# Flanged ball valve for abrasive and corrosive drains

**Who and why**
- Chip factories and chemical plants drain silica polishing slurry, dilute nitric acid and cold dilute caustic soda. Their present shut-off valves wear through and leak.

**Goals**
- Straight way through; 25 m³/h at no more than 3 m/s.
- Two years between overhauls in slurry. Parts that wear can be renewed without buying a new valve.
- Holds pressure from either side; one side may be marked as the inlet.
- Quarter turn, clockwise to shut, with stops within 5° of fully open and fully shut.
- Turned at full pressure with no more than 300 N on the sites' loose lever. The stops take the same pull.

**Must fit**
- Two DN65 PN16 pipe flanges: 180 mm rim, raised face 118 × 3 mm, four 18 mm holes on a 145 mm circle, off the centre lines. M16 bolts pull up to 40 kN each.
- Face to face: 222 mm.
- Lever: 300 mm long; its socket takes a 25 mm round with two flats 17 mm across (ISO 691); arm 10 mm above the socket's foot.
- Without the lever: at most 160 mm above the pipe's axis, 100 mm to the sides and below. At most 20 kg, for one fitter.

**Duty and safety**
- 16 bar cold, 14 bar at 150 °C. Water tests: shell 24 bar, shut-off 17.6 bar.
- −20 to 150 °C, with sudden steps up to 50 K.
- The stem cannot blow out, even with its outer seal dismantled.
- No liquid may be locked in when the valve is shut.

**Business**
- 1,000 a year. A premium product: buyers pay for life in slurry.
- We machine, grind, assemble and pressure-test. Outside suppliers offer forgings, plastics and rubber moulding, sheet cutting, castings, welding, technical ceramics, coatings, bar stock and standard parts.

# The design

## What slurry, pressure and one hand demand

Lengths run from the ball's centre: x along the pipe, z up the stem.

- **Flow:** 25 m³/h at 3 m/s needs a 54 mm bore. I take 60 mm throughout, which carries 30 m³/h.
- **Thrust on the shut ball:** 1.6 MPa over a sealing circle about 63 mm across gives 5 kN.
- **Lever:** 300 N × 0.3 m = 90 N·m. I size the drive for 100 N·m.
- **Stem blow-out:** 1.6 MPa over a 32 mm seal gives 1.3 kN.
- **Pipe bolts:** 4 × 40 kN, which will dish a steel flange slightly.

## Choices that set the layout

| Question | Option | Verdict |
|---|---|---|
| Wetted surface | Fluoropolymer lining | Bears the chemicals, but is soft against silica grit |
| | Solid stainless steel | Silica is harder and cuts it |
| | **Ceramic in a steel shell** | Hard; the steel takes bolts and pipe bending |
| Way in for the ball | Through one pipe end | A screwed insert would have to close the 108 mm pocket, with only 5 mm a side for its thread inside the 118 mm raised face |
| | Three-piece shell | A second bolted joint to machine and seal |
| | **Body and cap** | One joint, beside the ball |
| Ball support | Pivots above and below | The lower bearing would run in grit |
| | **Floating between seats** | 5 kN over the 629 mm² projected seat band is only 8 MPa |
| Way in for the stem | From inside | It is 106 mm long and the chamber 94.5 mm high, so it would have to be swung in past ground ceramic |
| | **From above** | Straight in, under a screwed retainer |

## Getting ceramic past a narrow neck

Each neck is bored to 70 mm. A single lining would need a cup of 107.5 mm at one end and a gasket flange of 109.7 mm at the other, and neither passes. So a flanged sleeve goes in from outside and a liner from inside. The sleeve's nose stands 5 mm into the liner, with an O-ring between them.

Brittle parts must not carry the steel's loads:

- The liners lie in 0.25 to 0.55 mm of silicone, the sleeves in 0.15 mm over the neck's inner 18 mm only.
- Each sleeve's flange rests on a filled-PTFE ring, 75 to 100 mm across and 1 mm thick. The ring sets it flush and cushions it when the steel dishes.
- The cap's spigot meets the body steel on steel. The two liners stay 1 mm apart and meet through a 4 mm O-ring squeezed to 3.1 mm.

## A ball large enough to cover its seats

The ball is 95 mm. Its port reaches 40.7° from the bore's axis and the seat band 44.3°. Shut, these leave 5°, or 4 mm of cover. A 90 mm ball with the same port and band would need 91°, so the port would cut into the sealing band.

The stem's slot crosses the bore, so when shut it lies along the pipe and lets the ball float. Each seat can give 0.15 mm on its O-ring before it stands on its liner. The O-rings keep the seats on the ball at low pressure.

A 4 mm vent joins chamber and bore when open, and chamber and cap side when shut. No liquid is locked in. The cap is therefore the preferred inlet; from the other side both seats press harder on the ball.

## Turning ceramic without chipping it

The stem's tang is 11.9 mm thick in a 12 mm slot. Its flanks curve away at R20, so their ends do not dig in. At 100 N·m each flank carries 100 N·m / 25 mm = 4 kN over 8 mm of height. I estimate 940 MPa of contact pressure, still to be tested, so the stem is 17-4PH and the ball zirconia, the tougher ceramic.

Two bushes, 52 mm apart between centres, guide the stem and keep its collar off the liner. An O-ring on the collar stops grit; V-packing above it is the adjustable seal. The collar lies under a retainer with four turns of M36 × 1.5 thread, which stays in place when the gland is off.

The gland nuts double as stops. A hardened plate on the stem's flats meets one at each end of travel.

## Making a thousand a year

| Piece | Material | Process | What it asks of the shape |
|---|---|---|---|
| Body, cap | Cast steel | Sand casting with a core, turning, drilling | Walls of 6 mm or more, draft, fillets |
| Sleeves, liners | Alumina | Isostatic pressing, green cutting, firing, grinding | No threads; lead-ins for O-rings |
| Seats | Alumina | Die pressing, firing, grinding, lapping | Simple ring, ground rim |
| Ball | Zirconia | Isostatic pressing, green cutting, firing, grinding, lapping | Open slot, chamfered ports |
| Stem | 17-4PH | Turning from bar, milling | Standard grooves |
| Retainer, packing washer | Stainless 316 | Turning from tube | Thread relief, running play |
| Gland | Cast steel | Investment casting, turning, drilling | Follower that can be gripped for the bores |
| Stop plate | Wear steel, 450 HB | Laser cutting | Flat, 3 mm |
| Adjusting gaskets | Filled PTFE | Cut from sheet | Stock thickness |
| Thrust washer | Filled PTFE | Turned from tube | Plain section |

Bought: FKM O-rings, PTFE V-packing, PTFE-lined bushes, M12 and M16 studs and nuts, and a retaining ring.

## Building from the lining outwards

1. Line body and cap: gasket, bedded sleeve, O-ring, bedded liner. Let the silicone cure with the liners held on their pocket floors.
2. Fit the seats with greased O-rings, then the ball with its slot up.
3. Fit the joint studs and O-rings. Draw the cap home with six M12 nuts.
4. Lower the stem into the slot and screw in the retainer with thread locker.
5. Add packing washer, packing, gland, stop plate and retaining ring. Test with water.

## Verdict on each target

- **Flow:** met; 30 m³/h at 3 m/s through 60 mm.
- **Two years in slurry:** to be tested.
- **Renewable wear parts:** met for ball and seats, changed as a lapped set. The sleeve O-rings can be renewed only with the lining, whose removal from its silicone is to be tested.
- **Pressure from either side, 17.6 bar shut-off test:** to be tested.
- **24 bar shell test:** to be tested. Hoop stress in the 7 mm chamber wall is 2.4 × 54 / 7 = 19 MPa, higher round the stem's opening.
- **Quarter turn, stops within 5°:** met; about 2.9° at worst, from nut position and play in the plate and the ball's slot.
- **300 N on the lever:** missed from the body side, to be tested from the cap side. The 5 kN thrust is 6.7 kN square to the sloping seat. At a friction of 0.2 to 0.28 and a radius of 42 mm that takes 56 to 79 N·m, or 190 to 260 N, with the packing on top. From the body side I expect half as much again: 280 to 390 N before the packing. That upper end, and dry or caked slurry at about 120 N·m, also exceed the drive's 100 N·m. The bore must shrink to 55 mm, ball and seats with it: that still carries 25.7 m³/h and takes (55/60)³ = 0.77 of the torque. The pressure area behind the body's seat must shrink too, and the seat's band with it: that pressure is what keeps the seat tight from the body side, where the vent bypasses the cap's seat. By how much is to be worked out with the packing's drag. Caked slurry would still take 0.77 × 120 = 92 N·m, or about 310 N, so force and tightness must be tested in it from both sides. The tang and slot must bear well over 120 N·m: if they broke, the lever could show shut on an open drain. The smaller bore, ball, seats and pressure area and the stronger tang and slot are not in the model that follows, and they hold up its release.
- **Stops take the same pull:** missed, as the gland nuts can turn; the studs' strength is to be tested. The gland has too much play round its studs to be sure of sharing the load, so each stud must bear it alone: 90 N·m at 30 mm from the stem's axis is 3 kN. An M12 stud would see about 1,000 MPa in bending (3 kN × 31.5 mm on a 9.9 mm root). The studs are therefore M16, in 18 mm of thread, and see about 390 MPa on a 13.5 mm root; hardened and tempered 42CrMo4 yields above 700 MPa. The gland's ears lie 4 mm below its top, which keeps the taller nuts under the lever. The plate can push up to 7 mm off a nut's axis, and 3 kN × 7 mm = 21 N·m can turn a nut that only its tightening holds. The nuts need a lock, or the plate separate stops; neither is in the model yet. The test must also show that the plate doesn't turn the nut and slacken the packing.
- **Pipe flanges and 222 mm length:** met; 180 mm rim, 118 × 3 mm raised face, four 18 mm holes on 145 mm, at 45° to the centre lines.
- **40 kN pipe bolts:** to be tested on the sleeve's flange and on the PTFE ring behind it, which may creep. The ring can see 160 kN / 3,440 mm² = 47 MPa; how far it thins under that at 150 °C must be worked out first.
- **Lever:** met; the stem is 24.9 mm round with flats 16.9 mm across, and the arm passes 2 mm above the gland studs.
- **Room:** met; 142 mm above the axis (limit 160), 90 mm to the sides and below (limit 100).
- **Mass:** met; about 15 kg (limit 20).
- **14 bar at 150 °C, temperature range and 50 K steps:** to be tested, above all the ceramics and the cold FKM.
- **Stem retained:** met by the collar and retainer, with the gland off; 1.3 kN over some 320 mm² of thread is 4 MPa in shear.
- **No locked-in liquid:** met by the vent in clean liquid. Caked slurry might plug its 4 mm; that is to be tested, and the vent widened if it does.
- **Media:** ceramics and stem suit the three named; service life to be tested. Caustic soda can attack FKM, so the O-rings' grade must be settled with their maker before release. The valve must not be sold for hydrofluoric acid or hot alkali, which attack alumina, nor for hydrochloric or sulphuric acid, which attack the stem.
- **Premium cost:** not costed.

design.py (build123d, millimetres) builds the pieces and their assembly, and ends with product, the parts list, where each made piece names the folder of its shop programs. Its other words: bodies: what moves as one, the first standing still; joins: how the copies of a body hold; joints: a tree, each at 0 in the pose drawn; holds_by: the pair that keeps a setting, or hand, or load; flexible: thin and springy; stops: copies that meet at the end of a range; order: each copy with the way it comes from, and how far; show: about six seconds of the product at work; stands: false if it is held, hung or bolted down; mounted: what a wall, door or bench holds; part_of: the larger machine; yearly: how many are made in a year; spec: the ratings, loads, sizes and flows of such a product.

FILE: design.py
"""Ceramic-lined two-piece flanged ball valve, DN65 PN16, drawn open.

The pipe runs along x and the stem along z; lengths and heights count from the ball's centre.
"""
from functools import cache
from math import atan2, degrees, radians, sqrt, tan

from build123d import *


# Pipe flanges, DN65 PN16: rim to JB/T 79, four holes and raised face to EN 1092; 222 face to face
END = 111
FLANGE_D, FLANGE_T, RAISED_D, RAISED_H = 180, 18, 118, 3
FLANGE_BACK, FLANGE_FRONT = END - FLANGE_T, END - RAISED_H
AXIS_Z = FLANGE_D / 2
BOLT_CIRCLE, BOLT_HOLE = 145, 18
BOLTS = PolarLocations(BOLT_CIRCLE / 2, 4, 45).locations

# Castings
NECK_D, CHAMBER_D, NECK_R, CAST_R = 82, 122, 4, 3
TAPER_X, CHAMBER_END, SHOULDER_X, SHOULDER_D = 28, 43, 55, 102
CAP_HUB_D, CAP_HUB_X = 120, -65  # the cap's neck is as the body's
DRAFT = tan(radians(1.2))
LABEL_X, LABEL_L, LABEL_H = 11, 38, 32  # pad on the chamber
MARK_H, RIB_W, RIB_H, RIB_END, RELIEF = 21, 18, 3.5, 86, 1.5  # pad and rib on the neck
BOSS_D, PAD_D, PAD_W, PAD_T, PAD_TOP = 54, 106, 57, 14, 90
STUD_BOSS_D, STUD_BOSS_T = 24, 18  # the pad is this thick round the gland studs

# Joint between body and cap
JOINT_X, JOINT_GAP, BODY_LOBE_T, CAP_LOBE_T = -30, 6, 14, 14
CAP_FACE, LOBE_BACK = JOINT_X - JOINT_GAP, JOINT_X + BODY_LOBE_T
NUT_X = CAP_FACE - CAP_LOBE_T
JOINT_D, LOBE_R, LOBE_BLEND, LOBE_EDGE, CROWN_W, CROWN_H = 146, 13, 32, 2.5, 52, 82
STUD_CIRCLE = 150
STUDS = PolarLocations(STUD_CIRCLE / 2, 6).locations
STUD_BACKS = [(LOBE_BACK - abs(y) * DRAFT, y, z) for y, z, _ in (s.position for s in STUDS)]  # where the tapped holes come out
SPIGOT_D, SPIGOT_X = 124, -26  # the spigot alone centres the cap, and bottoms steel on steel
BODY_RING_D, BODY_CORD, BODY_REBATE = 110, 3, 2.3  # O-ring under the spigot
BODY_REBATE_D = BODY_RING_D + 2 * BODY_CORD
M12, M12_PITCH, M12_CLEAR, NUT_AF, NUT_H = 12, 1.75, 13.5, 18, 10.8
M16, M16_PITCH, M16_CLEAR, GLAND_NUT_AF, GLAND_NUT_H = 16, 2, 17.5, 24, 14.8  # the gland's studs and nuts are also the stops
JOINT_STUD_L, JOINT_STUD_X, GLAND_STUD_L, GLAND_STUD_Z = 45, -63, 60, 132.5

# Lining: flanged sleeves go into the necks from outside, the liners from inside; an O-ring seals each joint, ceramic to ceramic
BORE, FACE_D, MOUTH_R = 60, 110, 4
PLAY, BED, SLEEVE_BED, EDGE, LEAD_IN = 0.1, 0.5, 0.3, 0.5, 0.8  # play and beds come off the inner piece's diameter
CORD, GROOVE_W, GROOVE_DEPTH = 2.5, 3.4, 2  # O-rings of sleeves, seats and stem
LEAD_ANGLE, NOSE_LEAD, REBATE_LEAD = 20, 1.6, 1.2  # lead-ins for the sleeves' O-rings, ISO 3601-2
LEAD_SLOPE = tan(radians(LEAD_ANGLE))
SLEEVE_D, SLEEVE_X, FACE_T, SLEEVE_CHAMFER = 70, 45, 7, 2
SHIM_D, SHIM_HOLE, SHIM_T = 100, 75, 1  # adjusting gasket
SHIM_SEAT_D, SLEEVE_BACK = SHIM_D + 0.8, END - FACE_T + SHIM_T
POCKET_D, BODY_CONE_X, CAP_CONE_X, FLOOR_D, FLOOR_X = 108, 26, 42, 82, 50
SLEEVE_RING_D, REBATE_D, REBATE_X = 69, SLEEVE_D - SLEEVE_BED + 2 * GROOVE_DEPTH, FLOOR_X - GROOVE_W
SOCKET_D, SOCKET_X = SLEEVE_D + 1, SLEEVE_X - EDGE  # a liner stands clear of its sleeve's end
CUP_D, CUP_R, CUP_X, RIM_X, ROOF_Z = 98, 8, 30, -29, 45.5  # the liners stand 1 apart at the rim
LINER_RING_D, LINER_CORD, LINER_RING_ROOM = 100, 4, 3.1
LINER_STEP_D, LINER_STEP_X = LINER_RING_D - 3, RIM_X - LINER_RING_ROOM

# Ball and seats
BALL_D, BALL_L, BALL_TOP, VENT_D = 95, 72, ROOF_Z - 1, 4
SLOT_W, SLOT_Z, SLOT_R = 12, 34.5, 1.5
SEAT_D, SEAT_X, SEAT_BACK, FLOAT = 77.5, 34, 41, 0.15  # FLOAT: how far a seat gives on its O-ring
RECESS_D, RECESS_X = SEAT_D + EDGE, SEAT_BACK + FLOAT
SEAT_RING_D, SEAT_GROOVE_X = 64, SEAT_BACK - 1.9

# Stem and its seals
STEM_D, STEM_TOP, STEM_ROUND = 25, 142, 5
SHANK_D = STEM_D - PLAY
FLATS = 17  # ISO 691; takes the socket of a loose 300 mm lever, cranked to pass over the gland studs
TANG_W, TANG_Z = SLOT_W - PLAY, SLOT_Z + SLOT_R
TANG_Y, TANG_CROWN = 14, 20  # its flanks curve away at their ends, so that no edge bears on the ceramic
STEM_HOLE, STEM_HOLE_TOP, STEM_LEAD_ANGLE = 32, 50, 30  # the mouth clears the O-ring even where the cup's outside falls away
COLLAR_D, COLLAR_Z, COLLAR_TOP = STEM_HOLE - 0.4, BALL_TOP + EDGE, 53
STEM_RING_D, STEM_RING_Z = STEM_HOLE - 2 * GROOVE_DEPTH, 48.2
THRUST_D, THRUST_T, BUSH_D, BUSH_L = 32, 1.5, 28, 10
RETAINER_Z, THREAD_TOP, RETAINER_TOP = COLLAR_TOP + THRUST_T, 62, 67
RETAINER_M, RETAINER_PITCH, RETAINER_CORE, NOTCH_W, NOTCH_DEPTH = 36, 1.5, 33.6, 6, 3
BOX_D, BOX_Z = 40, 64.5
RETAINER_D, NOSE_D = BOX_D - 0.5, BOX_D - 0.2
PACKING_R = (BOX_D + SHANK_D) / 4
VEE_ANGLE, CHEVRON_T, CHEVRONS, TOP_RING_T, WASHER_T = 90, 2.5, 3, 4.5, 1
VEE_SLOPE = 1 / tan(radians(VEE_ANGLE / 2))
VEE = (BOX_D - SHANK_D) / 4 * VEE_SLOPE
PACKING_Z = RETAINER_TOP + WASHER_T
TOP_RING_Z = PACKING_Z + CHEVRONS * CHEVRON_T

# Gland and stop plate
GLAND_Z, FOLLOWER_D, FOLLOWER_Z = TOP_RING_Z + TOP_RING_T, 44, 94
GLAND_TOP, GLAND_T, GLAND_D, GLAND_BORE, EAR_Y, EAR_R = 119, 12, 48, 25.5, 39, 14
EAR_TOP = GLAND_TOP - 4  # keeps the nuts under the lever
EARS = [(0, -EAR_Y), (0, EAR_Y)]
STOP_Z, STOP_T, STOP_HUB, FINGER_L, FINGER_R, STOP_NOTCH = GLAND_TOP + 1, 3, 42, 52, 4, 41
STOP_ROOT, TRAVEL = 10, 90
# At each end of the travel a finger's edge meets a gland nut, drawn with a corner square to the ears; a turned nut shifts this up to 1.7 degrees
STOP_HALF = TRAVEL / 2 - degrees(atan2(GLAND_NUT_AF / sqrt(3), EAR_Y))
CLIP_Z, CLIP_T, CLIP_GROOVE_D, CLIP_GROOVE_W = STOP_Z + STOP_T + 0.3, 1.2, 23.9, 1.3  # DIN 471 25 x 1.2

UP = (Align.CENTER, Align.CENTER, Align.MIN)


def outline(*corners):
    """A polygon; a corner given as (u, v, radius) is rounded."""
    with BuildSketch() as sketch:
        with BuildLine():
            Polyline([c[:2] for c in corners], close=True)
        make_face()
        for u, v, radius in (c for c in corners if len(c) == 3):
            fillet(sketch.vertices().sort_by_distance((u, v, 0))[0], radius)
    return sketch.sketch


def turned(axis, *corners):
    """A solid of revolution: corners are (x, r) about Axis.X, or (r, z) about Axis.Z."""
    with BuildPart() as solid:
        with BuildSketch(Plane.XZ):
            add(outline(*corners))
        revolve(axis=axis)
    return solid.part


def lobed_outline(webbed=False):
    """The joint flange. The body's is webbed between its upper and its lower lobes, so that it draws sideways."""
    with BuildSketch() as lobed:
        Circle(JOINT_D / 2)
        with Locations(STUDS):
            Circle(LOBE_R)
        if webbed:
            Rectangle(STUD_CIRCLE / 2, 2 * (STUDS[1].position.Y + LOBE_R))
        fillet([v for v in lobed.vertices() if abs(Vector(v).length - JOINT_D / 2) < 0.01 and abs(v.X) > CROWN_W * 0.6], LOBE_BLEND)
        half = [(0, CROWN_H, 300), (-CROWN_W / 2, CROWN_H - 1, CAST_R), (-CROWN_W / 2 - 12, CROWN_H - 20)]
        half += [(u, -v, *r) for u, v, *r in half[:0:-1]]  # the lower crown mirrors the upper
        add(outline(*half, *[(-u, -v, *r) for u, v, *r in half]))
        fillet([v for v in lobed.vertices() if 1.5 < abs(v.X) - CROWN_W / 2 < 6], CAST_R)
    return lobed.sketch


def raised_pad(length, width, height=6):
    """A cast-on pad with its top on z = 0 and flanks that spread down into the wall."""
    with BuildPart() as pad:
        with BuildSketch():
            RectangleRounded(length, width, 2)
        with BuildSketch(Plane.XY.offset(-height)):
            RectangleRounded(length + height / 2, width + height / 2, 2 + height / 4)
        loft()
        fillet(pad.edges().group_by(Axis.Z)[-1], 1)
    return pad.part


def pipe_flange():
    """Corners of the flange at +x, from the neck to the axis."""
    return [(FLANGE_BACK, NECK_D / 2, NECK_R), (FLANGE_BACK, FLANGE_D / 2, 1), (FLANGE_FRONT, FLANGE_D / 2, 1),
            (FLANGE_FRONT, RAISED_D / 2), (END, RAISED_D / 2), (END, 0)]


def flat_face(part, axis, at):
    """The largest face that lies square to the axis there."""
    return part.faces().filter_by(axis).filter_by_position(axis, at - 0.01, at + 0.01).sort_by(SortBy.AREA)[-1]


def flange_edges(part, raised_x, *faces_x):
    """Both edges of the raised face, and the bolt holes' mouths in the faces at faces_x."""
    mouths = [e for x in faces_x for e in flat_face(part, Axis.X, x).edges().group_by(SortBy.RADIUS)[0]]
    return [*flat_face(part, Axis.X, raised_x).edges(), *mouths]


def lining_room(cone_x):
    """What is bored and drilled out of a casting whose pipe flange is at +x."""
    with BuildPart() as room:
        add(turned(Axis.X, (JOINT_X, 0), (JOINT_X, POCKET_D / 2), (cone_x, POCKET_D / 2), (FLOOR_X, FLOOR_D / 2),
                   (FLOOR_X, SLEEVE_D / 2), (END - FACE_T - SLEEVE_CHAMFER, SLEEVE_D / 2),
                   (END - FACE_T, SLEEVE_D / 2 + SLEEVE_CHAMFER), (END - FACE_T, SHIM_SEAT_D / 2),
                   (SLEEVE_BACK - EDGE, SHIM_SEAT_D / 2), (SLEEVE_BACK - EDGE, FACE_D / 2), (END, FACE_D / 2), (END, 0)))
        with BuildSketch(Plane.YZ.offset(END)):
            with Locations(BOLTS):
                Circle(BOLT_HOLE / 2)
        extrude(amount=-FLANGE_T)
    return room.part


def body_joint_flange():
    """Its back has draft both ways from the parting, y = 0."""
    with BuildPart() as joint:
        with BuildSketch(Plane.YZ.offset(JOINT_X)):
            add(lobed_outline(webbed=True))
        extrude(amount=2 * BODY_LOBE_T)
        split(bisect_by=Plane((LOBE_BACK, 0, 0), z_dir=(-1, -DRAFT, 0)))
        fillet(joint.faces().sort_by(Axis.X)[-1].edges(), LOBE_EDGE)
        split(bisect_by=Plane.ZX)
        mirror(about=Plane.ZX)
    return joint.part


def top_pad():
    """Carries the gland studs in a rib on its underside; underside and flanks have draft."""
    root, rise = BOSS_D / 2 - 0.1, PAD_D * DRAFT
    with BuildPart() as pad:
        for depth in (STUD_BOSS_T, PAD_T):
            under = PAD_TOP - depth
            with BuildSketch(Plane.YZ):
                ridge = under - rise / 2
                Polygon((0, ridge), (PAD_D, ridge + rise), (PAD_D, PAD_TOP), (-PAD_D, PAD_TOP), (-PAD_D, ridge + rise), align=None)
            extrude(amount=PAD_W, both=True)
            add(turned(Axis.Z, (0, under - 5), (root, under - 5), (root, under, NECK_R), (root + 5, under), (0, PAD_TOP - 1)))  # blend
            if depth == STUD_BOSS_T:
                with BuildSketch():
                    SlotCenterToCenter(2 * EAR_Y, STUD_BOSS_D, rotation=90)
                extrude(amount=PAD_TOP, mode=Mode.INTERSECT)
        with BuildSketch() as plan:
            Circle(PAD_D / 2)
            tip = PAD_W / 2 - END * DRAFT
            Polygon((PAD_W / 2, 0), (tip, END), (-tip, END), (-PAD_W / 2, 0), (-tip, -END), (tip, -END), mode=Mode.INTERSECT)
            fillet([v for v in plan.vertices() if abs(v.Y) > 1], CAST_R)
        extrude(amount=PAD_TOP, mode=Mode.INTERSECT)
    return pad.part


@cache
def body_outside():
    """The body before anything is bored."""
    with BuildPart() as body:
        add(Rot(180, 0, 0) * turned(Axis.X, (NUT_X, 0), (NUT_X, CHAMBER_D / 2), (TAPER_X, CHAMBER_D / 2, 30),
                                    (CHAMBER_END, SHOULDER_D / 2 + 4, 4), (CHAMBER_END + 2, SHOULDER_D / 2, CAST_R),
                                    (SHOULDER_X, SHOULDER_D / 2, 6), (SHOULDER_X + 2, NECK_D / 2, NECK_R), *pipe_flange()))
        Cylinder(BOSS_D / 2, PAD_TOP, rotation=(0, 0, 180), align=UP)
        fillet([e for e in body.edges(Select.NEW) if e.geom_type == GeomType.BSPLINE], CAST_R)
        split(bisect_by=Plane.YZ.offset(JOINT_X))
        add([body_joint_flange(), top_pad()])
        root = CHAMBER_D / 2 - 0.1
        add(turned(Axis.X, (JOINT_X, root + 7), (LOBE_BACK - 2, root + 7),
                   (LOBE_BACK - 2, root, 6), (0, root), (0, 0), (JOINT_X, 0)))  # blend
        # pads for the size and material marks, and the rib on top of the neck
        rib_x, rib_l = (SHOULDER_X + RIB_END) / 2 - 1, RIB_END - SHOULDER_X - 2
        add(Plane.XZ.offset(CHAMBER_D / 2 + RELIEF) * Pos(LABEL_X, 0) * raised_pad(LABEL_L, LABEL_H))
        add(Plane.XZ.offset(NECK_D / 2 + RELIEF) * Pos(rib_x, 0) * raised_pad(rib_l, MARK_H))
        add(Pos(rib_x, 0, NECK_D / 2 + RIB_H) * raised_pad(rib_l, RIB_W))
    return body.part


def make_body():
    with BuildPart() as body:
        add(body_outside())
        add(lining_room(BODY_CONE_X), mode=Mode.SUBTRACT)
        with Locations(Plane.ZY.offset(-JOINT_X)):
            for diameter, floor in ((SPIGOT_D, SPIGOT_X), (BODY_REBATE_D, SPIGOT_X + BODY_REBATE)):
                Cylinder(diameter / 2, 2 * (floor - JOINT_X), mode=Mode.SUBTRACT)
        with BuildSketch(Plane.YZ.offset(JOINT_X)):
            with Locations(STUDS):
                Circle(M12 / 2)
        extrude(amount=BODY_LOBE_T + 1, mode=Mode.SUBTRACT)
        with Locations(STUD_BACKS):
            Cone(M12 / 2 - EDGE, M12 / 2 + 3 * EDGE, 4 * EDGE, rotation=(0, 90, 0), mode=Mode.SUBTRACT)
        for diameter, floor in ((BOX_D, BOX_Z), (RETAINER_M, 0)):
            with Locations((0, 0, floor)):
                Cylinder(diameter / 2, PAD_TOP, align=UP, mode=Mode.SUBTRACT)
        chamfer(body.edges().filter_by(GeomType.CIRCLE).sort_by_distance((0, 0, PAD_TOP + 1))[0], LEAD_IN)
        with Locations([(x, y, PAD_TOP) for x, y in EARS]):
            Hole(M16 / 2, STUD_BOSS_T + 1)
        chamfer(flange_edges(body, END, FLANGE_FRONT, FLANGE_BACK), EDGE)
        for axis, at in ((Axis.X, JOINT_X), (Axis.Z, PAD_TOP)):
            chamfer(flat_face(body, axis, at).outer_wire().edges(), EDGE)
    return body.part


def cap_outside():
    """The cap before anything is bored."""
    with BuildPart() as cap:
        with BuildSketch(Plane.YZ.offset(NUT_X)):
            add(lobed_outline())
        extrude(amount=CAP_LOBE_T)
        fillet(cap.edges().group_by(Axis.X)[0], LOBE_EDGE)
        spigot = (SPIGOT_D - PLAY) / 2
        add(turned(Axis.X, (SPIGOT_X, 0), (SPIGOT_X, spigot - EDGE), (SPIGOT_X - EDGE, spigot), (CAP_FACE - 1, spigot),
                   (CAP_FACE - 1, CHAMBER_D / 2 + 5), (NUT_X, CHAMBER_D / 2 + 5), (NUT_X, CAP_HUB_D / 2, NECK_R),
                   (CAP_HUB_X, CAP_HUB_D / 2, 9), (CAP_HUB_X - 2, NECK_D / 2, NECK_R),
                   *[(-x, *rest) for x, *rest in pipe_flange()]))
    return cap.part


def make_cap():
    with BuildPart() as cap:
        add(cap_outside())
        add(lining_room(CAP_CONE_X), rotation=(0, 0, 180), mode=Mode.SUBTRACT)
        chamfer(cap.edges().group_by(Axis.X)[-1].sort_by(SortBy.RADIUS)[0], LEAD_IN)
        with BuildSketch(Plane.YZ.offset(NUT_X)):
            with Locations(STUDS):
                Circle(M12_CLEAR / 2)
        extrude(amount=CAP_LOBE_T, mode=Mode.SUBTRACT)
        chamfer(flange_edges(cap, -END, -FLANGE_FRONT), EDGE)
        chamfer(flat_face(cap, Axis.X, CAP_FACE).outer_wire().edges(), EDGE)
    return cap.part


def sleeve_tube():
    """Corners of an end sleeve's outside, from the nose to the flange's root; the lead-in ends where the O-ring's room begins."""
    tube = (SLEEVE_D - SLEEVE_BED) / 2
    return [(SLEEVE_X, tube - NOSE_LEAD * LEAD_SLOPE, EDGE), (SLEEVE_X + NOSE_LEAD, tube, EDGE), (SLEEVE_BACK, tube, SLEEVE_CHAMFER)]


def make_end_sleeve():
    """Lines the neck; its flange is the gasket face. Only the neck's inner 18 mm are bedded, so the pipe bolts don't bend it."""
    rim, back = (FACE_D - SLEEVE_BED) / 2, SLEEVE_BACK
    with BuildPart() as sleeve:
        with BuildSketch():
            add(outline((SLEEVE_X, BORE / 2), (END, BORE / 2, MOUTH_R), (END, rim), (back + 1, rim), (back, rim - 1),
                        *sleeve_tube()[::-1]))
        revolve(axis=Axis.X)
    return sleeve.part


def rebate_mouth():
    """Corners of the lead-in by which a liner goes over its sleeve's O-ring."""
    return [(FLOOR_X - REBATE_LEAD, REBATE_D / 2, EDGE), (FLOOR_X, REBATE_D / 2 + REBATE_LEAD * LEAD_SLOPE, EDGE)]


def liner_floor(side, cone_x):
    """Corners of a liner from the seat's recess, through the sleeve's socket, to its outside; side is 1 in the body and -1 in the cap."""
    corners = [(CUP_X, RECESS_D / 2, EDGE), (RECESS_X, RECESS_D / 2, EDGE), (RECESS_X, BORE / 2), (SOCKET_X, BORE / 2),
               (SOCKET_X, SOCKET_D / 2, EDGE), (REBATE_X, SOCKET_D / 2), (REBATE_X, REBATE_D / 2, EDGE), *rebate_mouth(),
               (FLOOR_X, FLOOR_D / 2 - BED), (cone_x - BED, (POCKET_D - BED) / 2)]
    return [(side * x, *rest) for x, *rest in corners]


def make_body_liner():
    """A cup round the ball. Its flat roof thickens the wall at the stem's hole, in which the stem's O-ring runs."""
    with BuildPart() as liner:
        with BuildSketch():
            add(outline(*liner_floor(1, BODY_CONE_X), (RIM_X, (POCKET_D - BED) / 2, 0.3), (RIM_X, CUP_D / 2), (CUP_X, CUP_D / 2, CUP_R)))
        revolve(axis=Axis.X)
        with BuildSketch(Plane.YZ.offset(RIM_X)):
            Circle(CUP_D / 2 + 1)
            with Locations((0, ROOF_Z)):
                Rectangle(CUP_D, CUP_D, align=(Align.CENTER, Align.MIN), mode=Mode.INTERSECT)
        extrude(amount=CUP_X - RIM_X)
        Cylinder(STEM_HOLE / 2, POCKET_D, align=UP, mode=Mode.SUBTRACT)
        with Locations((0, 0, STEM_HOLE_TOP)):
            Cone(STEM_HOLE / 2, STEM_HOLE / 2 + 5 * tan(radians(STEM_LEAD_ANGLE)), 5, align=UP, mode=Mode.SUBTRACT)
    return liner.part


def make_cap_liner():
    """The cup's lid; it meets the cup only through the O-ring on its step."""
    with BuildPart() as liner:
        with BuildSketch():
            add(outline(*liner_floor(-1, CAP_CONE_X), (LINER_STEP_X, (POCKET_D - BED) / 2, 0.3),
                        (LINER_STEP_X, LINER_STEP_D / 2, EDGE), (-CUP_X, LINER_STEP_D / 2, EDGE)))
        revolve(axis=Axis.X)
    return liner.part


def make_seat():
    """Lapped with its ball and renewed with it. The O-ring in its back seals it, and presses it on with 280 N."""
    with BuildPart() as seat:
        with BuildSketch():
            add(outline((SEAT_X, BORE / 2), (SEAT_BACK, BORE / 2), (SEAT_BACK, SEAT_D / 2, LEAD_IN), (SEAT_X, SEAT_D / 2, LEAD_IN)))
            Circle(BALL_D / 2, mode=Mode.SUBTRACT)
            with Locations((SEAT_GROOVE_X, SEAT_RING_D / 2)):
                RectangleRounded(2 * CORD, GROOVE_W, 0.3, align=Align.MIN, mode=Mode.SUBTRACT)
        revolve(axis=Axis.X)
    return seat.part


def make_ball():
    """The slot crosses the bore, so the shut ball can float along the pipe. The vent keeps the chamber from trapping pressure."""
    with BuildPart() as ball:
        with BuildSketch():
            Circle(BALL_D / 2)
            with Locations((0, BORE / 2)):
                Rectangle(BALL_L, BALL_D, align=(Align.CENTER, Align.MIN), mode=Mode.INTERSECT)
        revolve(axis=Axis.X)
        chamfer(ball.edges().filter_by(GeomType.CIRCLE).group_by(SortBy.RADIUS)[0], EDGE)
        split(bisect_by=Plane.XY.offset(BALL_TOP), keep=Keep.BOTTOM)
        with BuildSketch(Plane.XZ):
            flank = [(SLOT_W / 2, SLOT_Z, SLOT_R), (SLOT_W / 2, BALL_TOP - EDGE), (SLOT_W / 2 + 2 * EDGE, BALL_TOP + EDGE)]
            add(outline(*flank, *[(-x, *rest) for x, *rest in flank[::-1]]))
        extrude(amount=BALL_D, both=True, mode=Mode.SUBTRACT)
        # Shut, the vent looks toward the cap, the marked inlet; back pressure presses the body's seat on, and is held too
        with Locations(Plane.XZ.offset(BALL_D / 2)):
            CounterSinkHole(VENT_D / 2, VENT_D / 2 + EDGE, BALL_D / 2, 90)
    return ball.part


def tang_flank():
    """Corners of the tang's flank at +x; the other is the same, half a turn on."""
    x = TANG_W / 2
    return [(x - 0.6, -TANG_Y - 4), (x, -TANG_Y, TANG_CROWN), (x, TANG_Y, TANG_CROWN), (x - 0.6, TANG_Y + 4)]


def make_stem():
    shank, collar = SHANK_D / 2, COLLAR_D / 2
    with BuildPart() as stem:
        with BuildSketch(Plane.XZ):
            add(outline((0, TANG_Z), (collar - 1, TANG_Z), (collar, TANG_Z + 1), (collar, COLLAR_TOP), (shank, COLLAR_TOP),
                        (shank, STEM_TOP, STEM_ROUND), (0, STEM_TOP)))
            with Locations((COLLAR_D / 2, STEM_RING_Z)):
                Rectangle(COLLAR_D - STEM_RING_D, GROOVE_W, mode=Mode.SUBTRACT)
            with Locations((STEM_D / 2, CLIP_Z + CLIP_GROOVE_W / 2)):
                Rectangle(STEM_D - CLIP_GROOVE_D, CLIP_GROOVE_W, mode=Mode.SUBTRACT)
        revolve(axis=Axis.Z)
        with BuildSketch(Plane.XY.offset(STOP_Z)):  # lever flats, along the ball's bore
            with GridLocations(0, FLATS - PLAY + STEM_D, 1, 2):
                Rectangle(STEM_D, STEM_D)
        extrude(amount=STEM_TOP - STOP_Z, mode=Mode.SUBTRACT)
        with BuildSketch(Plane.XY.offset(TANG_Z)):  # tang
            Circle(COLLAR_D)
            add(outline(*tang_flank(), *[(-x, -y, *r) for x, y, *r in tang_flank()]), mode=Mode.SUBTRACT)
        extrude(amount=COLLAR_Z - TANG_Z, mode=Mode.SUBTRACT)
    return stem.part


def make_stem_retainer():
    """Carries the lower bush and keeps the stem from blowing out. It lies dry, tightened to 50 N m against 2 of drag from the stem."""
    bore, rim, core, crest = GLAND_BORE / 2, RETAINER_D / 2, RETAINER_CORE / 2, RETAINER_M / 2
    with BuildPart() as retainer:
        with BuildSketch(Plane.XZ):
            add(outline((bore, RETAINER_Z), (core, RETAINER_Z), (crest, RETAINER_Z + crest - core), (crest, THREAD_TOP),
                        (core, THREAD_TOP), (core, BOX_Z), (rim, BOX_Z), (rim, RETAINER_TOP), (bore, RETAINER_TOP)))
        revolve(axis=Axis.Z)
        with Locations((0, 0, RETAINER_TOP)):
            Hole(BUSH_D / 2, BUSH_L)
            Box(BOX_D, NOTCH_W, 2 * NOTCH_DEPTH, mode=Mode.SUBTRACT)  # for a lock-nut socket
    return retainer.part


def make_stem_bush():
    with BuildPart() as bush:
        Cylinder(BUSH_D / 2, BUSH_L, align=UP)
        Hole(STEM_D / 2)
        chamfer(bush.edges().filter_by(GeomType.CIRCLE), 0.3)
    return bush.part


def make_packing_washer():
    """Covers the retainer's notches; its ridge spreads the lowest chevron."""
    inner, outer = [(d / 2, WASHER_T + VEE - abs(d / 2 - PACKING_R) * VEE_SLOPE) for d in (GLAND_BORE, NOSE_D)]
    with BuildPart() as washer:
        with BuildSketch(Plane.XZ):
            Polygon((GLAND_BORE / 2, 0), (NOSE_D / 2, 0), outer, (PACKING_R, WASHER_T + VEE), inner, align=None)
        revolve(axis=Axis.Z)
    return washer.part


def packing_ring(height, ridge):
    # Its lips point down at the pressure. Drawn just touching stem and box; the gland spreads it hard against both
    with BuildPart() as ring:
        with BuildSketch(Plane.XZ):
            Polygon((SHANK_D / 2, 0), (PACKING_R, VEE), (BOX_D / 2, 0), (BOX_D / 2, height), (PACKING_R, height + ridge),
                    (SHANK_D / 2, height), align=None)
        revolve(axis=Axis.Z)
    return ring.part


def make_packing_chevron():
    return packing_ring(CHEVRON_T, VEE)


def make_packing_top_ring():
    return packing_ring(TOP_RING_T, 0)


def flat_ring(outer, inner, thickness):
    with BuildPart() as ring:
        Cylinder(outer / 2, thickness)
        Hole(inner / 2)
    return ring.part


def make_thrust_washer():
    return flat_ring(THRUST_D, STEM_D, THRUST_T)


def make_adjusting_gasket():
    """Sets an end sleeve flush. It is narrower than the sleeve's flange, which stays flat on it when the steel flange dishes."""
    return flat_ring(SHIM_D, SHIM_HOLE, SHIM_T)


def gland_outline():
    """A round middle and two ears, joined by tangents."""
    lean = (GLAND_D / 2 - EAR_R) / EAR_Y
    across, along = GLAND_D / 2 / sqrt(1 - lean**2), GLAND_D / 2 / lean
    return outline((across, 0, GLAND_D / 2), (0, along, EAR_R), (-across, 0, GLAND_D / 2), (0, -along, EAR_R))


def make_gland():
    with BuildPart() as gland:
        with BuildSketch(Plane.XY.offset(EAR_TOP)):
            add(gland_outline())
        extrude(amount=-GLAND_T)
        for diameter, foot in ((FOLLOWER_D, FOLLOWER_Z), (NOSE_D, GLAND_Z)):
            with Locations((0, 0, foot)):
                Cylinder(diameter / 2, GLAND_TOP - foot, align=UP)
            chamfer(gland.edges().group_by(Axis.Z)[0], EDGE)
        with Locations((0, 0, GLAND_TOP)):
            CounterBoreHole(GLAND_BORE / 2, BUSH_D / 2, BUSH_L)
            with Locations(EARS):
                Hole(M16_CLEAR / 2)
    return gland.part


def make_stop_plate():
    """Keyed on the flats; one finger stops the valve open, the other shut."""
    with BuildPart() as plate:
        with BuildSketch(Plane.XY.rotated((0, 0, 180 + TRAVEL / 2))) as flat:
            with BuildLine():
                edge = PolarLine((0, 0), FINGER_L - FINGER_R, STOP_HALF)
                tip = JernArc(edge @ 1, edge % 1, FINGER_R, -165)
                ThreePointArc(tip @ 1, (STOP_NOTCH, 0), ((tip @ 1).X, -(tip @ 1).Y))
                mirror([edge, tip], about=Plane.XZ)
            make_face()
            Circle(STOP_HUB / 2)
            fillet(flat.vertices().group_by(Axis.X)[0], STOP_ROOT)
        extrude(amount=STOP_T)
        with BuildSketch():
            Circle(STEM_D / 2 + PLAY)
            Rectangle(2 * STEM_D, FLATS + 2 * PLAY, mode=Mode.INTERSECT)
        extrude(amount=STOP_T, mode=Mode.SUBTRACT)
    return plate.part


def make_circlip():
    inner, width, lug, gap = CLIP_GROOVE_D / 2, 3, 4.4, 4.2
    with BuildPart() as clip:
        with BuildSketch():
            with Locations((0, 0.2 * width)):
                Circle(inner + 0.8 * width)
            Rectangle(gap + 8, inner + lug, align=(Align.CENTER, Align.MAX))
            Circle(inner + lug, mode=Mode.INTERSECT)
            Circle(inner, mode=Mode.SUBTRACT)
            Rectangle(gap, 2 * inner, align=(Align.CENTER, Align.MAX), mode=Mode.SUBTRACT)
            with PolarLocations(inner + lug / 2, 2, 253, 68):
                Circle(1, mode=Mode.SUBTRACT)
        extrude(amount=CLIP_T)
    return clip.part


def make_o_ring(bore, cord):
    with BuildPart() as ring:
        Torus((bore + cord) / 2, cord / 2)
    return ring.part


def make_stud(thread, length):
    with BuildPart() as stud:
        Cylinder(thread / 2, length, align=(Align.CENTER, Align.CENTER, Align.MAX))
        chamfer(stud.edges().filter_by(GeomType.CIRCLE), 0.6)
    return stud.part


def make_nut(thread, across, height):
    with BuildPart() as nut:
        with BuildSketch():
            RegularPolygon(across / 2, 6, major_radius=False)
        extrude(amount=height)
        drop = 3 * tan(radians(30))
        add(turned(Axis.Z, (thread / 2, 0), (across / 2, 0), (across / 2 + 3, drop), (across / 2 + 3, height - drop),
                   (across / 2, height), (thread / 2, height)), mode=Mode.INTERSECT)
    return nut.part


def on_stem(z, x=0, y=0, turn=0):
    return Location((x, y, AXIS_Z + z), (0, 0, turn))


def on_pipe(x, y=0, z=0):
    """A place on the pipe's axis, or beside it, with the piece's z toward the cap."""
    return Location((x, y, AXIS_Z + z), (0, -90, 0))


def copies(name, count):
    return [f"{name}-{k + 1}" for k in range(count)]


if __name__ == "__main__":
    centre = on_stem(0)
    sleeve, gasket, seat, bush = make_end_sleeve(), make_adjusting_gasket(), make_seat(), make_stem_bush()
    sleeve_ring, seat_ring = make_o_ring(SLEEVE_RING_D, CORD), make_o_ring(SEAT_RING_D, CORD)
    chevron, joint_stud, gland_stud = make_packing_chevron(), make_stud(M12, JOINT_STUD_L), make_stud(M16, GLAND_STUD_L)
    joint_nut, gland_nut = make_nut(M12, NUT_AF, NUT_H), make_nut(M16, GLAND_NUT_AF, GLAND_NUT_H)
    assembly = Compound(children=[
        centre * make_body(),  # Body-1
        centre * make_cap(),  # Cap-1
        on_pipe(SPIGOT_X + BODY_REBATE / 2) * make_o_ring(BODY_RING_D, BODY_CORD),  # Body O-ring-1
        *[on_stem(0, turn=turn) * sleeve for turn in (0, 180)],  # End sleeve
        *[on_pipe(side * (SLEEVE_BACK - SHIM_T / 2)) * gasket for side in (1, -1)],  # Adjusting gasket
        *[on_pipe(side * (FLOOR_X - GROOVE_W / 2)) * sleeve_ring for side in (1, -1)],  # Sleeve O-ring
        centre * make_body_liner(),  # Body liner-1
        centre * make_cap_liner(),  # Cap liner-1
        on_pipe(RIM_X - LINER_RING_ROOM / 2) * make_o_ring(LINER_RING_D, LINER_CORD),  # Liner O-ring-1
        *[on_stem(0, turn=turn) * seat for turn in (0, 180)],  # Seat
        *[on_pipe(side * (SEAT_GROOVE_X + RECESS_X) / 2) * seat_ring for side in (1, -1)],  # Seat O-ring
        centre * make_ball(),  # Ball-1
        centre * make_stem(),  # Stem-1
        on_stem(STEM_RING_Z) * make_o_ring(STEM_RING_D, CORD),  # Stem O-ring-1
        on_stem(COLLAR_TOP + THRUST_T / 2) * make_thrust_washer(),  # Thrust washer-1
        centre * make_stem_retainer(),  # Stem retainer-1
        *[on_stem(top - BUSH_L) * bush for top in (RETAINER_TOP, GLAND_TOP)],  # Stem bush
        on_stem(RETAINER_TOP) * make_packing_washer(),  # Packing washer-1
        *[on_stem(PACKING_Z + k * CHEVRON_T) * chevron for k in range(CHEVRONS)],  # Packing chevron
        on_stem(TOP_RING_Z) * make_packing_top_ring(),  # Packing top ring-1
        centre * make_gland(),  # Gland-1
        on_stem(STOP_Z) * make_stop_plate(),  # Stop plate-1
        on_stem(CLIP_Z, turn=180) * make_circlip(),  # Circlip-1
        *[on_stem(GLAND_STUD_Z, x, y) * gland_stud for x, y in EARS],  # Gland stud
        *[on_stem(EAR_TOP, x, y) * gland_nut for x, y in EARS],  # Gland nut
        *[on_pipe(JOINT_STUD_X, s.position.X, s.position.Y) * joint_stud for s in STUDS],  # Joint stud
        *[on_pipe(NUT_X, s.position.X, s.position.Y) * joint_nut for s in STUDS],  # Joint nut
    ])

BLUE = "#1d3a80 paint"
FROM_ABOVE, FROM_BODY_END, FROM_CAP_END = ({"from": way, "travel": 120} for way in ([0, 0, 1], [1, 0, 0], [-1, 0, 0]))
product = {
    "name": "Ceramic-lined flanged ball valve DN65 PN16",
    "yearly": 1000,
    # Cast steel is WCB, normalised. Paint is outside only, on the stem only its head; fasteners are painted once fitted
    "pieces": {
        "Body": {"folder": "body", "material": "cast steel", "finish": BLUE,
                 "threads": [{"male": False, "d": RETAINER_M, "pitch": RETAINER_PITCH, "from": [0, 0, BOX_Z], "to": [0, 0, RETAINER_Z]},
                             *[{"male": False, "d": M16, "pitch": M16_PITCH, "from": [x, y, PAD_TOP], "to": [x, y, PAD_TOP - STUD_BOSS_T]}
                               for x, y in EARS],
                             *[{"male": False, "d": M12, "pitch": M12_PITCH, "from": [JOINT_X, y, z], "to": [LOBE_BACK, y, z]}
                               for y, z, _ in (s.position for s in STUDS)]]},
        "Cap": {"folder": "cap", "material": "cast steel", "finish": BLUE},
        "End sleeve": {"folder": "end_sleeve", "material": "ceramic Al2O3", "finish": "white ceramic"},
        "Body liner": {"folder": "body_liner", "material": "ceramic Al2O3", "finish": "white ceramic"},
        "Cap liner": {"folder": "cap_liner", "material": "ceramic Al2O3", "finish": "white ceramic"},
        "Seat": {"folder": "seat", "material": "ceramic Al2O3", "finish": "white ceramic"},
        "Ball": {"folder": "ball", "material": "ceramic ZrO2", "finish": "white ceramic"},
        "Stem": {"folder": "stem", "material": "stainless steel 17-4PH", "finish": BLUE},  # from bar aged to H1150
        "Stem retainer": {"folder": "stem_retainer", "material": "stainless steel 316", "finish": "stainless steel",
                          "threads": [{"male": True, "d": RETAINER_M, "pitch": RETAINER_PITCH, "from": [0, 0, RETAINER_Z], "to": [0, 0, THREAD_TOP]}]},
        "Gland": {"folder": "gland", "material": "cast steel", "finish": BLUE},
        "Stop plate": {"folder": "stop_plate", "material": "wear steel 450 HB", "finish": BLUE},
        "Adjusting gasket": {"folder": "adjusting_gasket", "material": "PTFE", "finish": "white plastic"},  # glass-filled
        "Thrust washer": {"folder": "thrust_washer", "material": "PTFE", "finish": "white plastic"},  # glass-filled
        "Packing washer": {"folder": "packing_washer", "material": "stainless steel 316", "finish": "stainless steel"},
        "Packing chevron": {"bought": f"PTFE V-packing ring {STEM_D} x {BOX_D}", "material": "PTFE", "finish": "white plastic", "grams": 4},
        "Packing top ring": {"bought": f"PTFE V-packing female adapter {STEM_D} x {BOX_D}", "material": "PTFE", "finish": "white plastic",
                             "grams": 4},
        "Stem bush": {"bought": f"wrapped composite bush {STEM_D} x {BUSH_D} x {BUSH_L}", "finish": "tin-plated steel", "grams": 9,
                      "material": "mild steel strip with sintered bronze and PTFE lining"},
        "Body O-ring": {"bought": f"ORING {BODY_RING_D}x{BODY_CORD}", "material": "rubber FKM"},
        "Sleeve O-ring": {"bought": f"ORING {SLEEVE_RING_D}x{CORD}", "material": "rubber FKM"},
        "Liner O-ring": {"bought": f"ORING {LINER_RING_D}x{LINER_CORD}", "material": "rubber FKM"},
        "Seat O-ring": {"bought": f"ORING {SEAT_RING_D}x{CORD}", "material": "rubber FKM"},
        "Stem O-ring": {"bought": f"ORING {STEM_RING_D}x{CORD}", "material": "rubber FKM"},
        "Circlip": {"bought": "shaft circlip DIN 471 25 x 1.2, groove 23.9 x 1.3", "material": "spring steel", "finish": BLUE,
                    "grams": 1.8, "flexible": True},
        "Gland stud": {"bought": f"ROD M16x{GLAND_STUD_L}", "material": "alloy steel 42CrMo4", "finish": BLUE},
        "Joint stud": {"bought": f"ROD M12x{JOINT_STUD_L}", "material": "alloy steel 42CrMo4", "finish": BLUE},
        "Gland nut": {"bought": "ISO4032 M16", "finish": BLUE},
        "Joint nut": {"bought": "ISO4032 M12", "finish": BLUE},
    },
    # The ball turns with the stem, but is loose on the tang and floats between the seats
    "bodies": {"housing": ["Body-1"], "spindle": ["Stem-1", "Stem O-ring-1", "Ball-1", "Stop plate-1", "Circlip-1"]},
    # The glue is an elastic bed of two-part silicone, which swells with heat as the steel grows away, and is not wetted.
    # The liners cure held on the pockets' floors by a centring mandrel, the body's clocked by a plug through the stem's hole
    "joins": [["End sleeve-1", "Body-1", "glue"], ["End sleeve-2", "Cap-1", "glue"],
              ["Body liner-1", "Body-1", "glue"], ["Cap liner-1", "Cap-1", "glue"],
              ["Stem bush-1", "Stem retainer-1", "press"], ["Stem bush-2", "Gland-1", "press"]],
    "joints": [{"name": "shut", "type": "hinge", "on": "housing", "moves": "spindle", "at": [0, 0, AXIS_Z], "axis": [0, 0, -1],
                "range": [0, TRAVEL], "holds_by": ["Packing chevron-1", "Stem-1"]}],  # all the packing and the seats hold it
    "stops": [{"joint": "shut", "at": 0, "between": ["Stop plate-1", "Gland nut-1"]},
              {"joint": "shut", "at": TRAVEL, "between": ["Stop plate-1", "Gland nut-2"]}],
    # Studs, nuts and retainer are screwed in, studs and retainer with thread locker; O-rings and circlip are stretched on
    "order": [
        {"put": ["Body-1"]},
        {"put": ["Adjusting gasket-1"], **FROM_BODY_END},
        {"put": ["End sleeve-1"], **FROM_BODY_END},
        {"put": ["Sleeve O-ring-1"], **FROM_CAP_END},
        {"put": ["Body liner-1"], **FROM_CAP_END},
        {"group": "body seat", "steps": [{"put": ["Seat-1"]}, {"put": ["Seat O-ring-1"], **FROM_BODY_END}]},
        {"put": ["@body seat"], **FROM_CAP_END},
        {"put": ["Ball-1"], **FROM_CAP_END},
        {"put": copies("Joint stud", len(STUDS)), **FROM_CAP_END},
        {"put": ["Body O-ring-1"], **FROM_CAP_END},
        {"group": "cap", "steps": [{"put": ["Cap-1"]},
                                   *[{"put": [name], **FROM_CAP_END} for name in ("Adjusting gasket-2", "End sleeve-2")],
                                   *[{"put": [name], **FROM_BODY_END}
                                     for name in ("Sleeve O-ring-2", "Cap liner-1", "Liner O-ring-1", "Seat O-ring-2", "Seat-2")]]},
        {"put": ["@cap"], **FROM_CAP_END},
        *[{"put": [name], "path": [[-20, 0, 0], [0, s.position.X, s.position.Y]]}
          for name, s in zip(copies("Joint nut", len(STUDS)), STUDS)],
        {"group": "stem", "steps": [{"put": ["Stem-1"]}, {"put": ["Stem O-ring-1"], **FROM_ABOVE},
                                    {"put": ["Thrust washer-1"], **FROM_ABOVE}]},
        {"put": ["@stem"], **FROM_ABOVE},
        {"group": "retainer", "steps": [{"put": ["Stem retainer-1"]}, {"put": ["Stem bush-1"], **FROM_ABOVE}]},
        {"put": ["@retainer"], **FROM_ABOVE},
        {"put": ["Packing washer-1"], **FROM_ABOVE},
        *[{"put": [ring], **FROM_ABOVE} for ring in copies("Packing chevron", CHEVRONS)],
        {"put": ["Packing top ring-1"], **FROM_ABOVE},
        {"put": copies("Gland stud", len(EARS)), **FROM_ABOVE},
        {"group": "gland", "steps": [{"put": ["Gland-1"]}, {"put": ["Stem bush-2"], **FROM_ABOVE}]},
        {"put": ["@gland"], **FROM_ABOVE},
        {"put": copies("Gland nut", len(EARS)), **FROM_ABOVE},
        {"put": ["Stop plate-1"], **FROM_ABOVE},
        {"put": ["Circlip-1"], **FROM_ABOVE},
    ],
    "show": [{"move": {"shut": TRAVEL}, "seconds": 3}, {"move": {"shut": 0}, "seconds": 3}],
    "stands": False,
    "mounted": ["Body-1", "Cap-1"],
    "part_of": "pipeline",
    "spec": {
        "size": [2 * END, FLANGE_D, AXIS_Z + STEM_TOP],
        "grams": 15000,
        "bar": 16,  # cold; PN16 falls to 14 bar at 150 C
        "range_c": [-20, 150],
        "meets": ["polishing slurry", "dilute HNO3", "cold dilute NaOH"],  # HCl and H2SO4 attack the stem, HF the alumina
        "wetted": [*copies("End sleeve", 2), *copies("Sleeve O-ring", 2), *copies("Seat", 2), *copies("Seat O-ring", 2),
                   "Body liner-1", "Cap liner-1", "Liner O-ring-1", "Ball-1", "Stem-1", "Stem O-ring-1"],
        "mates": [["Body-1", f"PCD {BOLT_CIRCLE}", [END, 0, AXIS_Z], [1, 0, 0]],
                  ["Cap-1", f"PCD {BOLT_CIRCLE}", [-END, 0, AXIS_Z], [-1, 0, 0]]],
        "flows": [{"of": "slurry", "bar": 16, "in": [5 - END, 0, AXIS_Z], "out": [END - 5, 0, AXIS_Z],
                   "open": {"shut": 0}, "shut": {"shut": TRAVEL}, "bore": BORE}],
        "loads": [{"in": "Body-1", "bar": 16}, {"in": "Cap-1", "bar": 16}, {"joint": "shut", "newton_metres": 100}],
    },
}
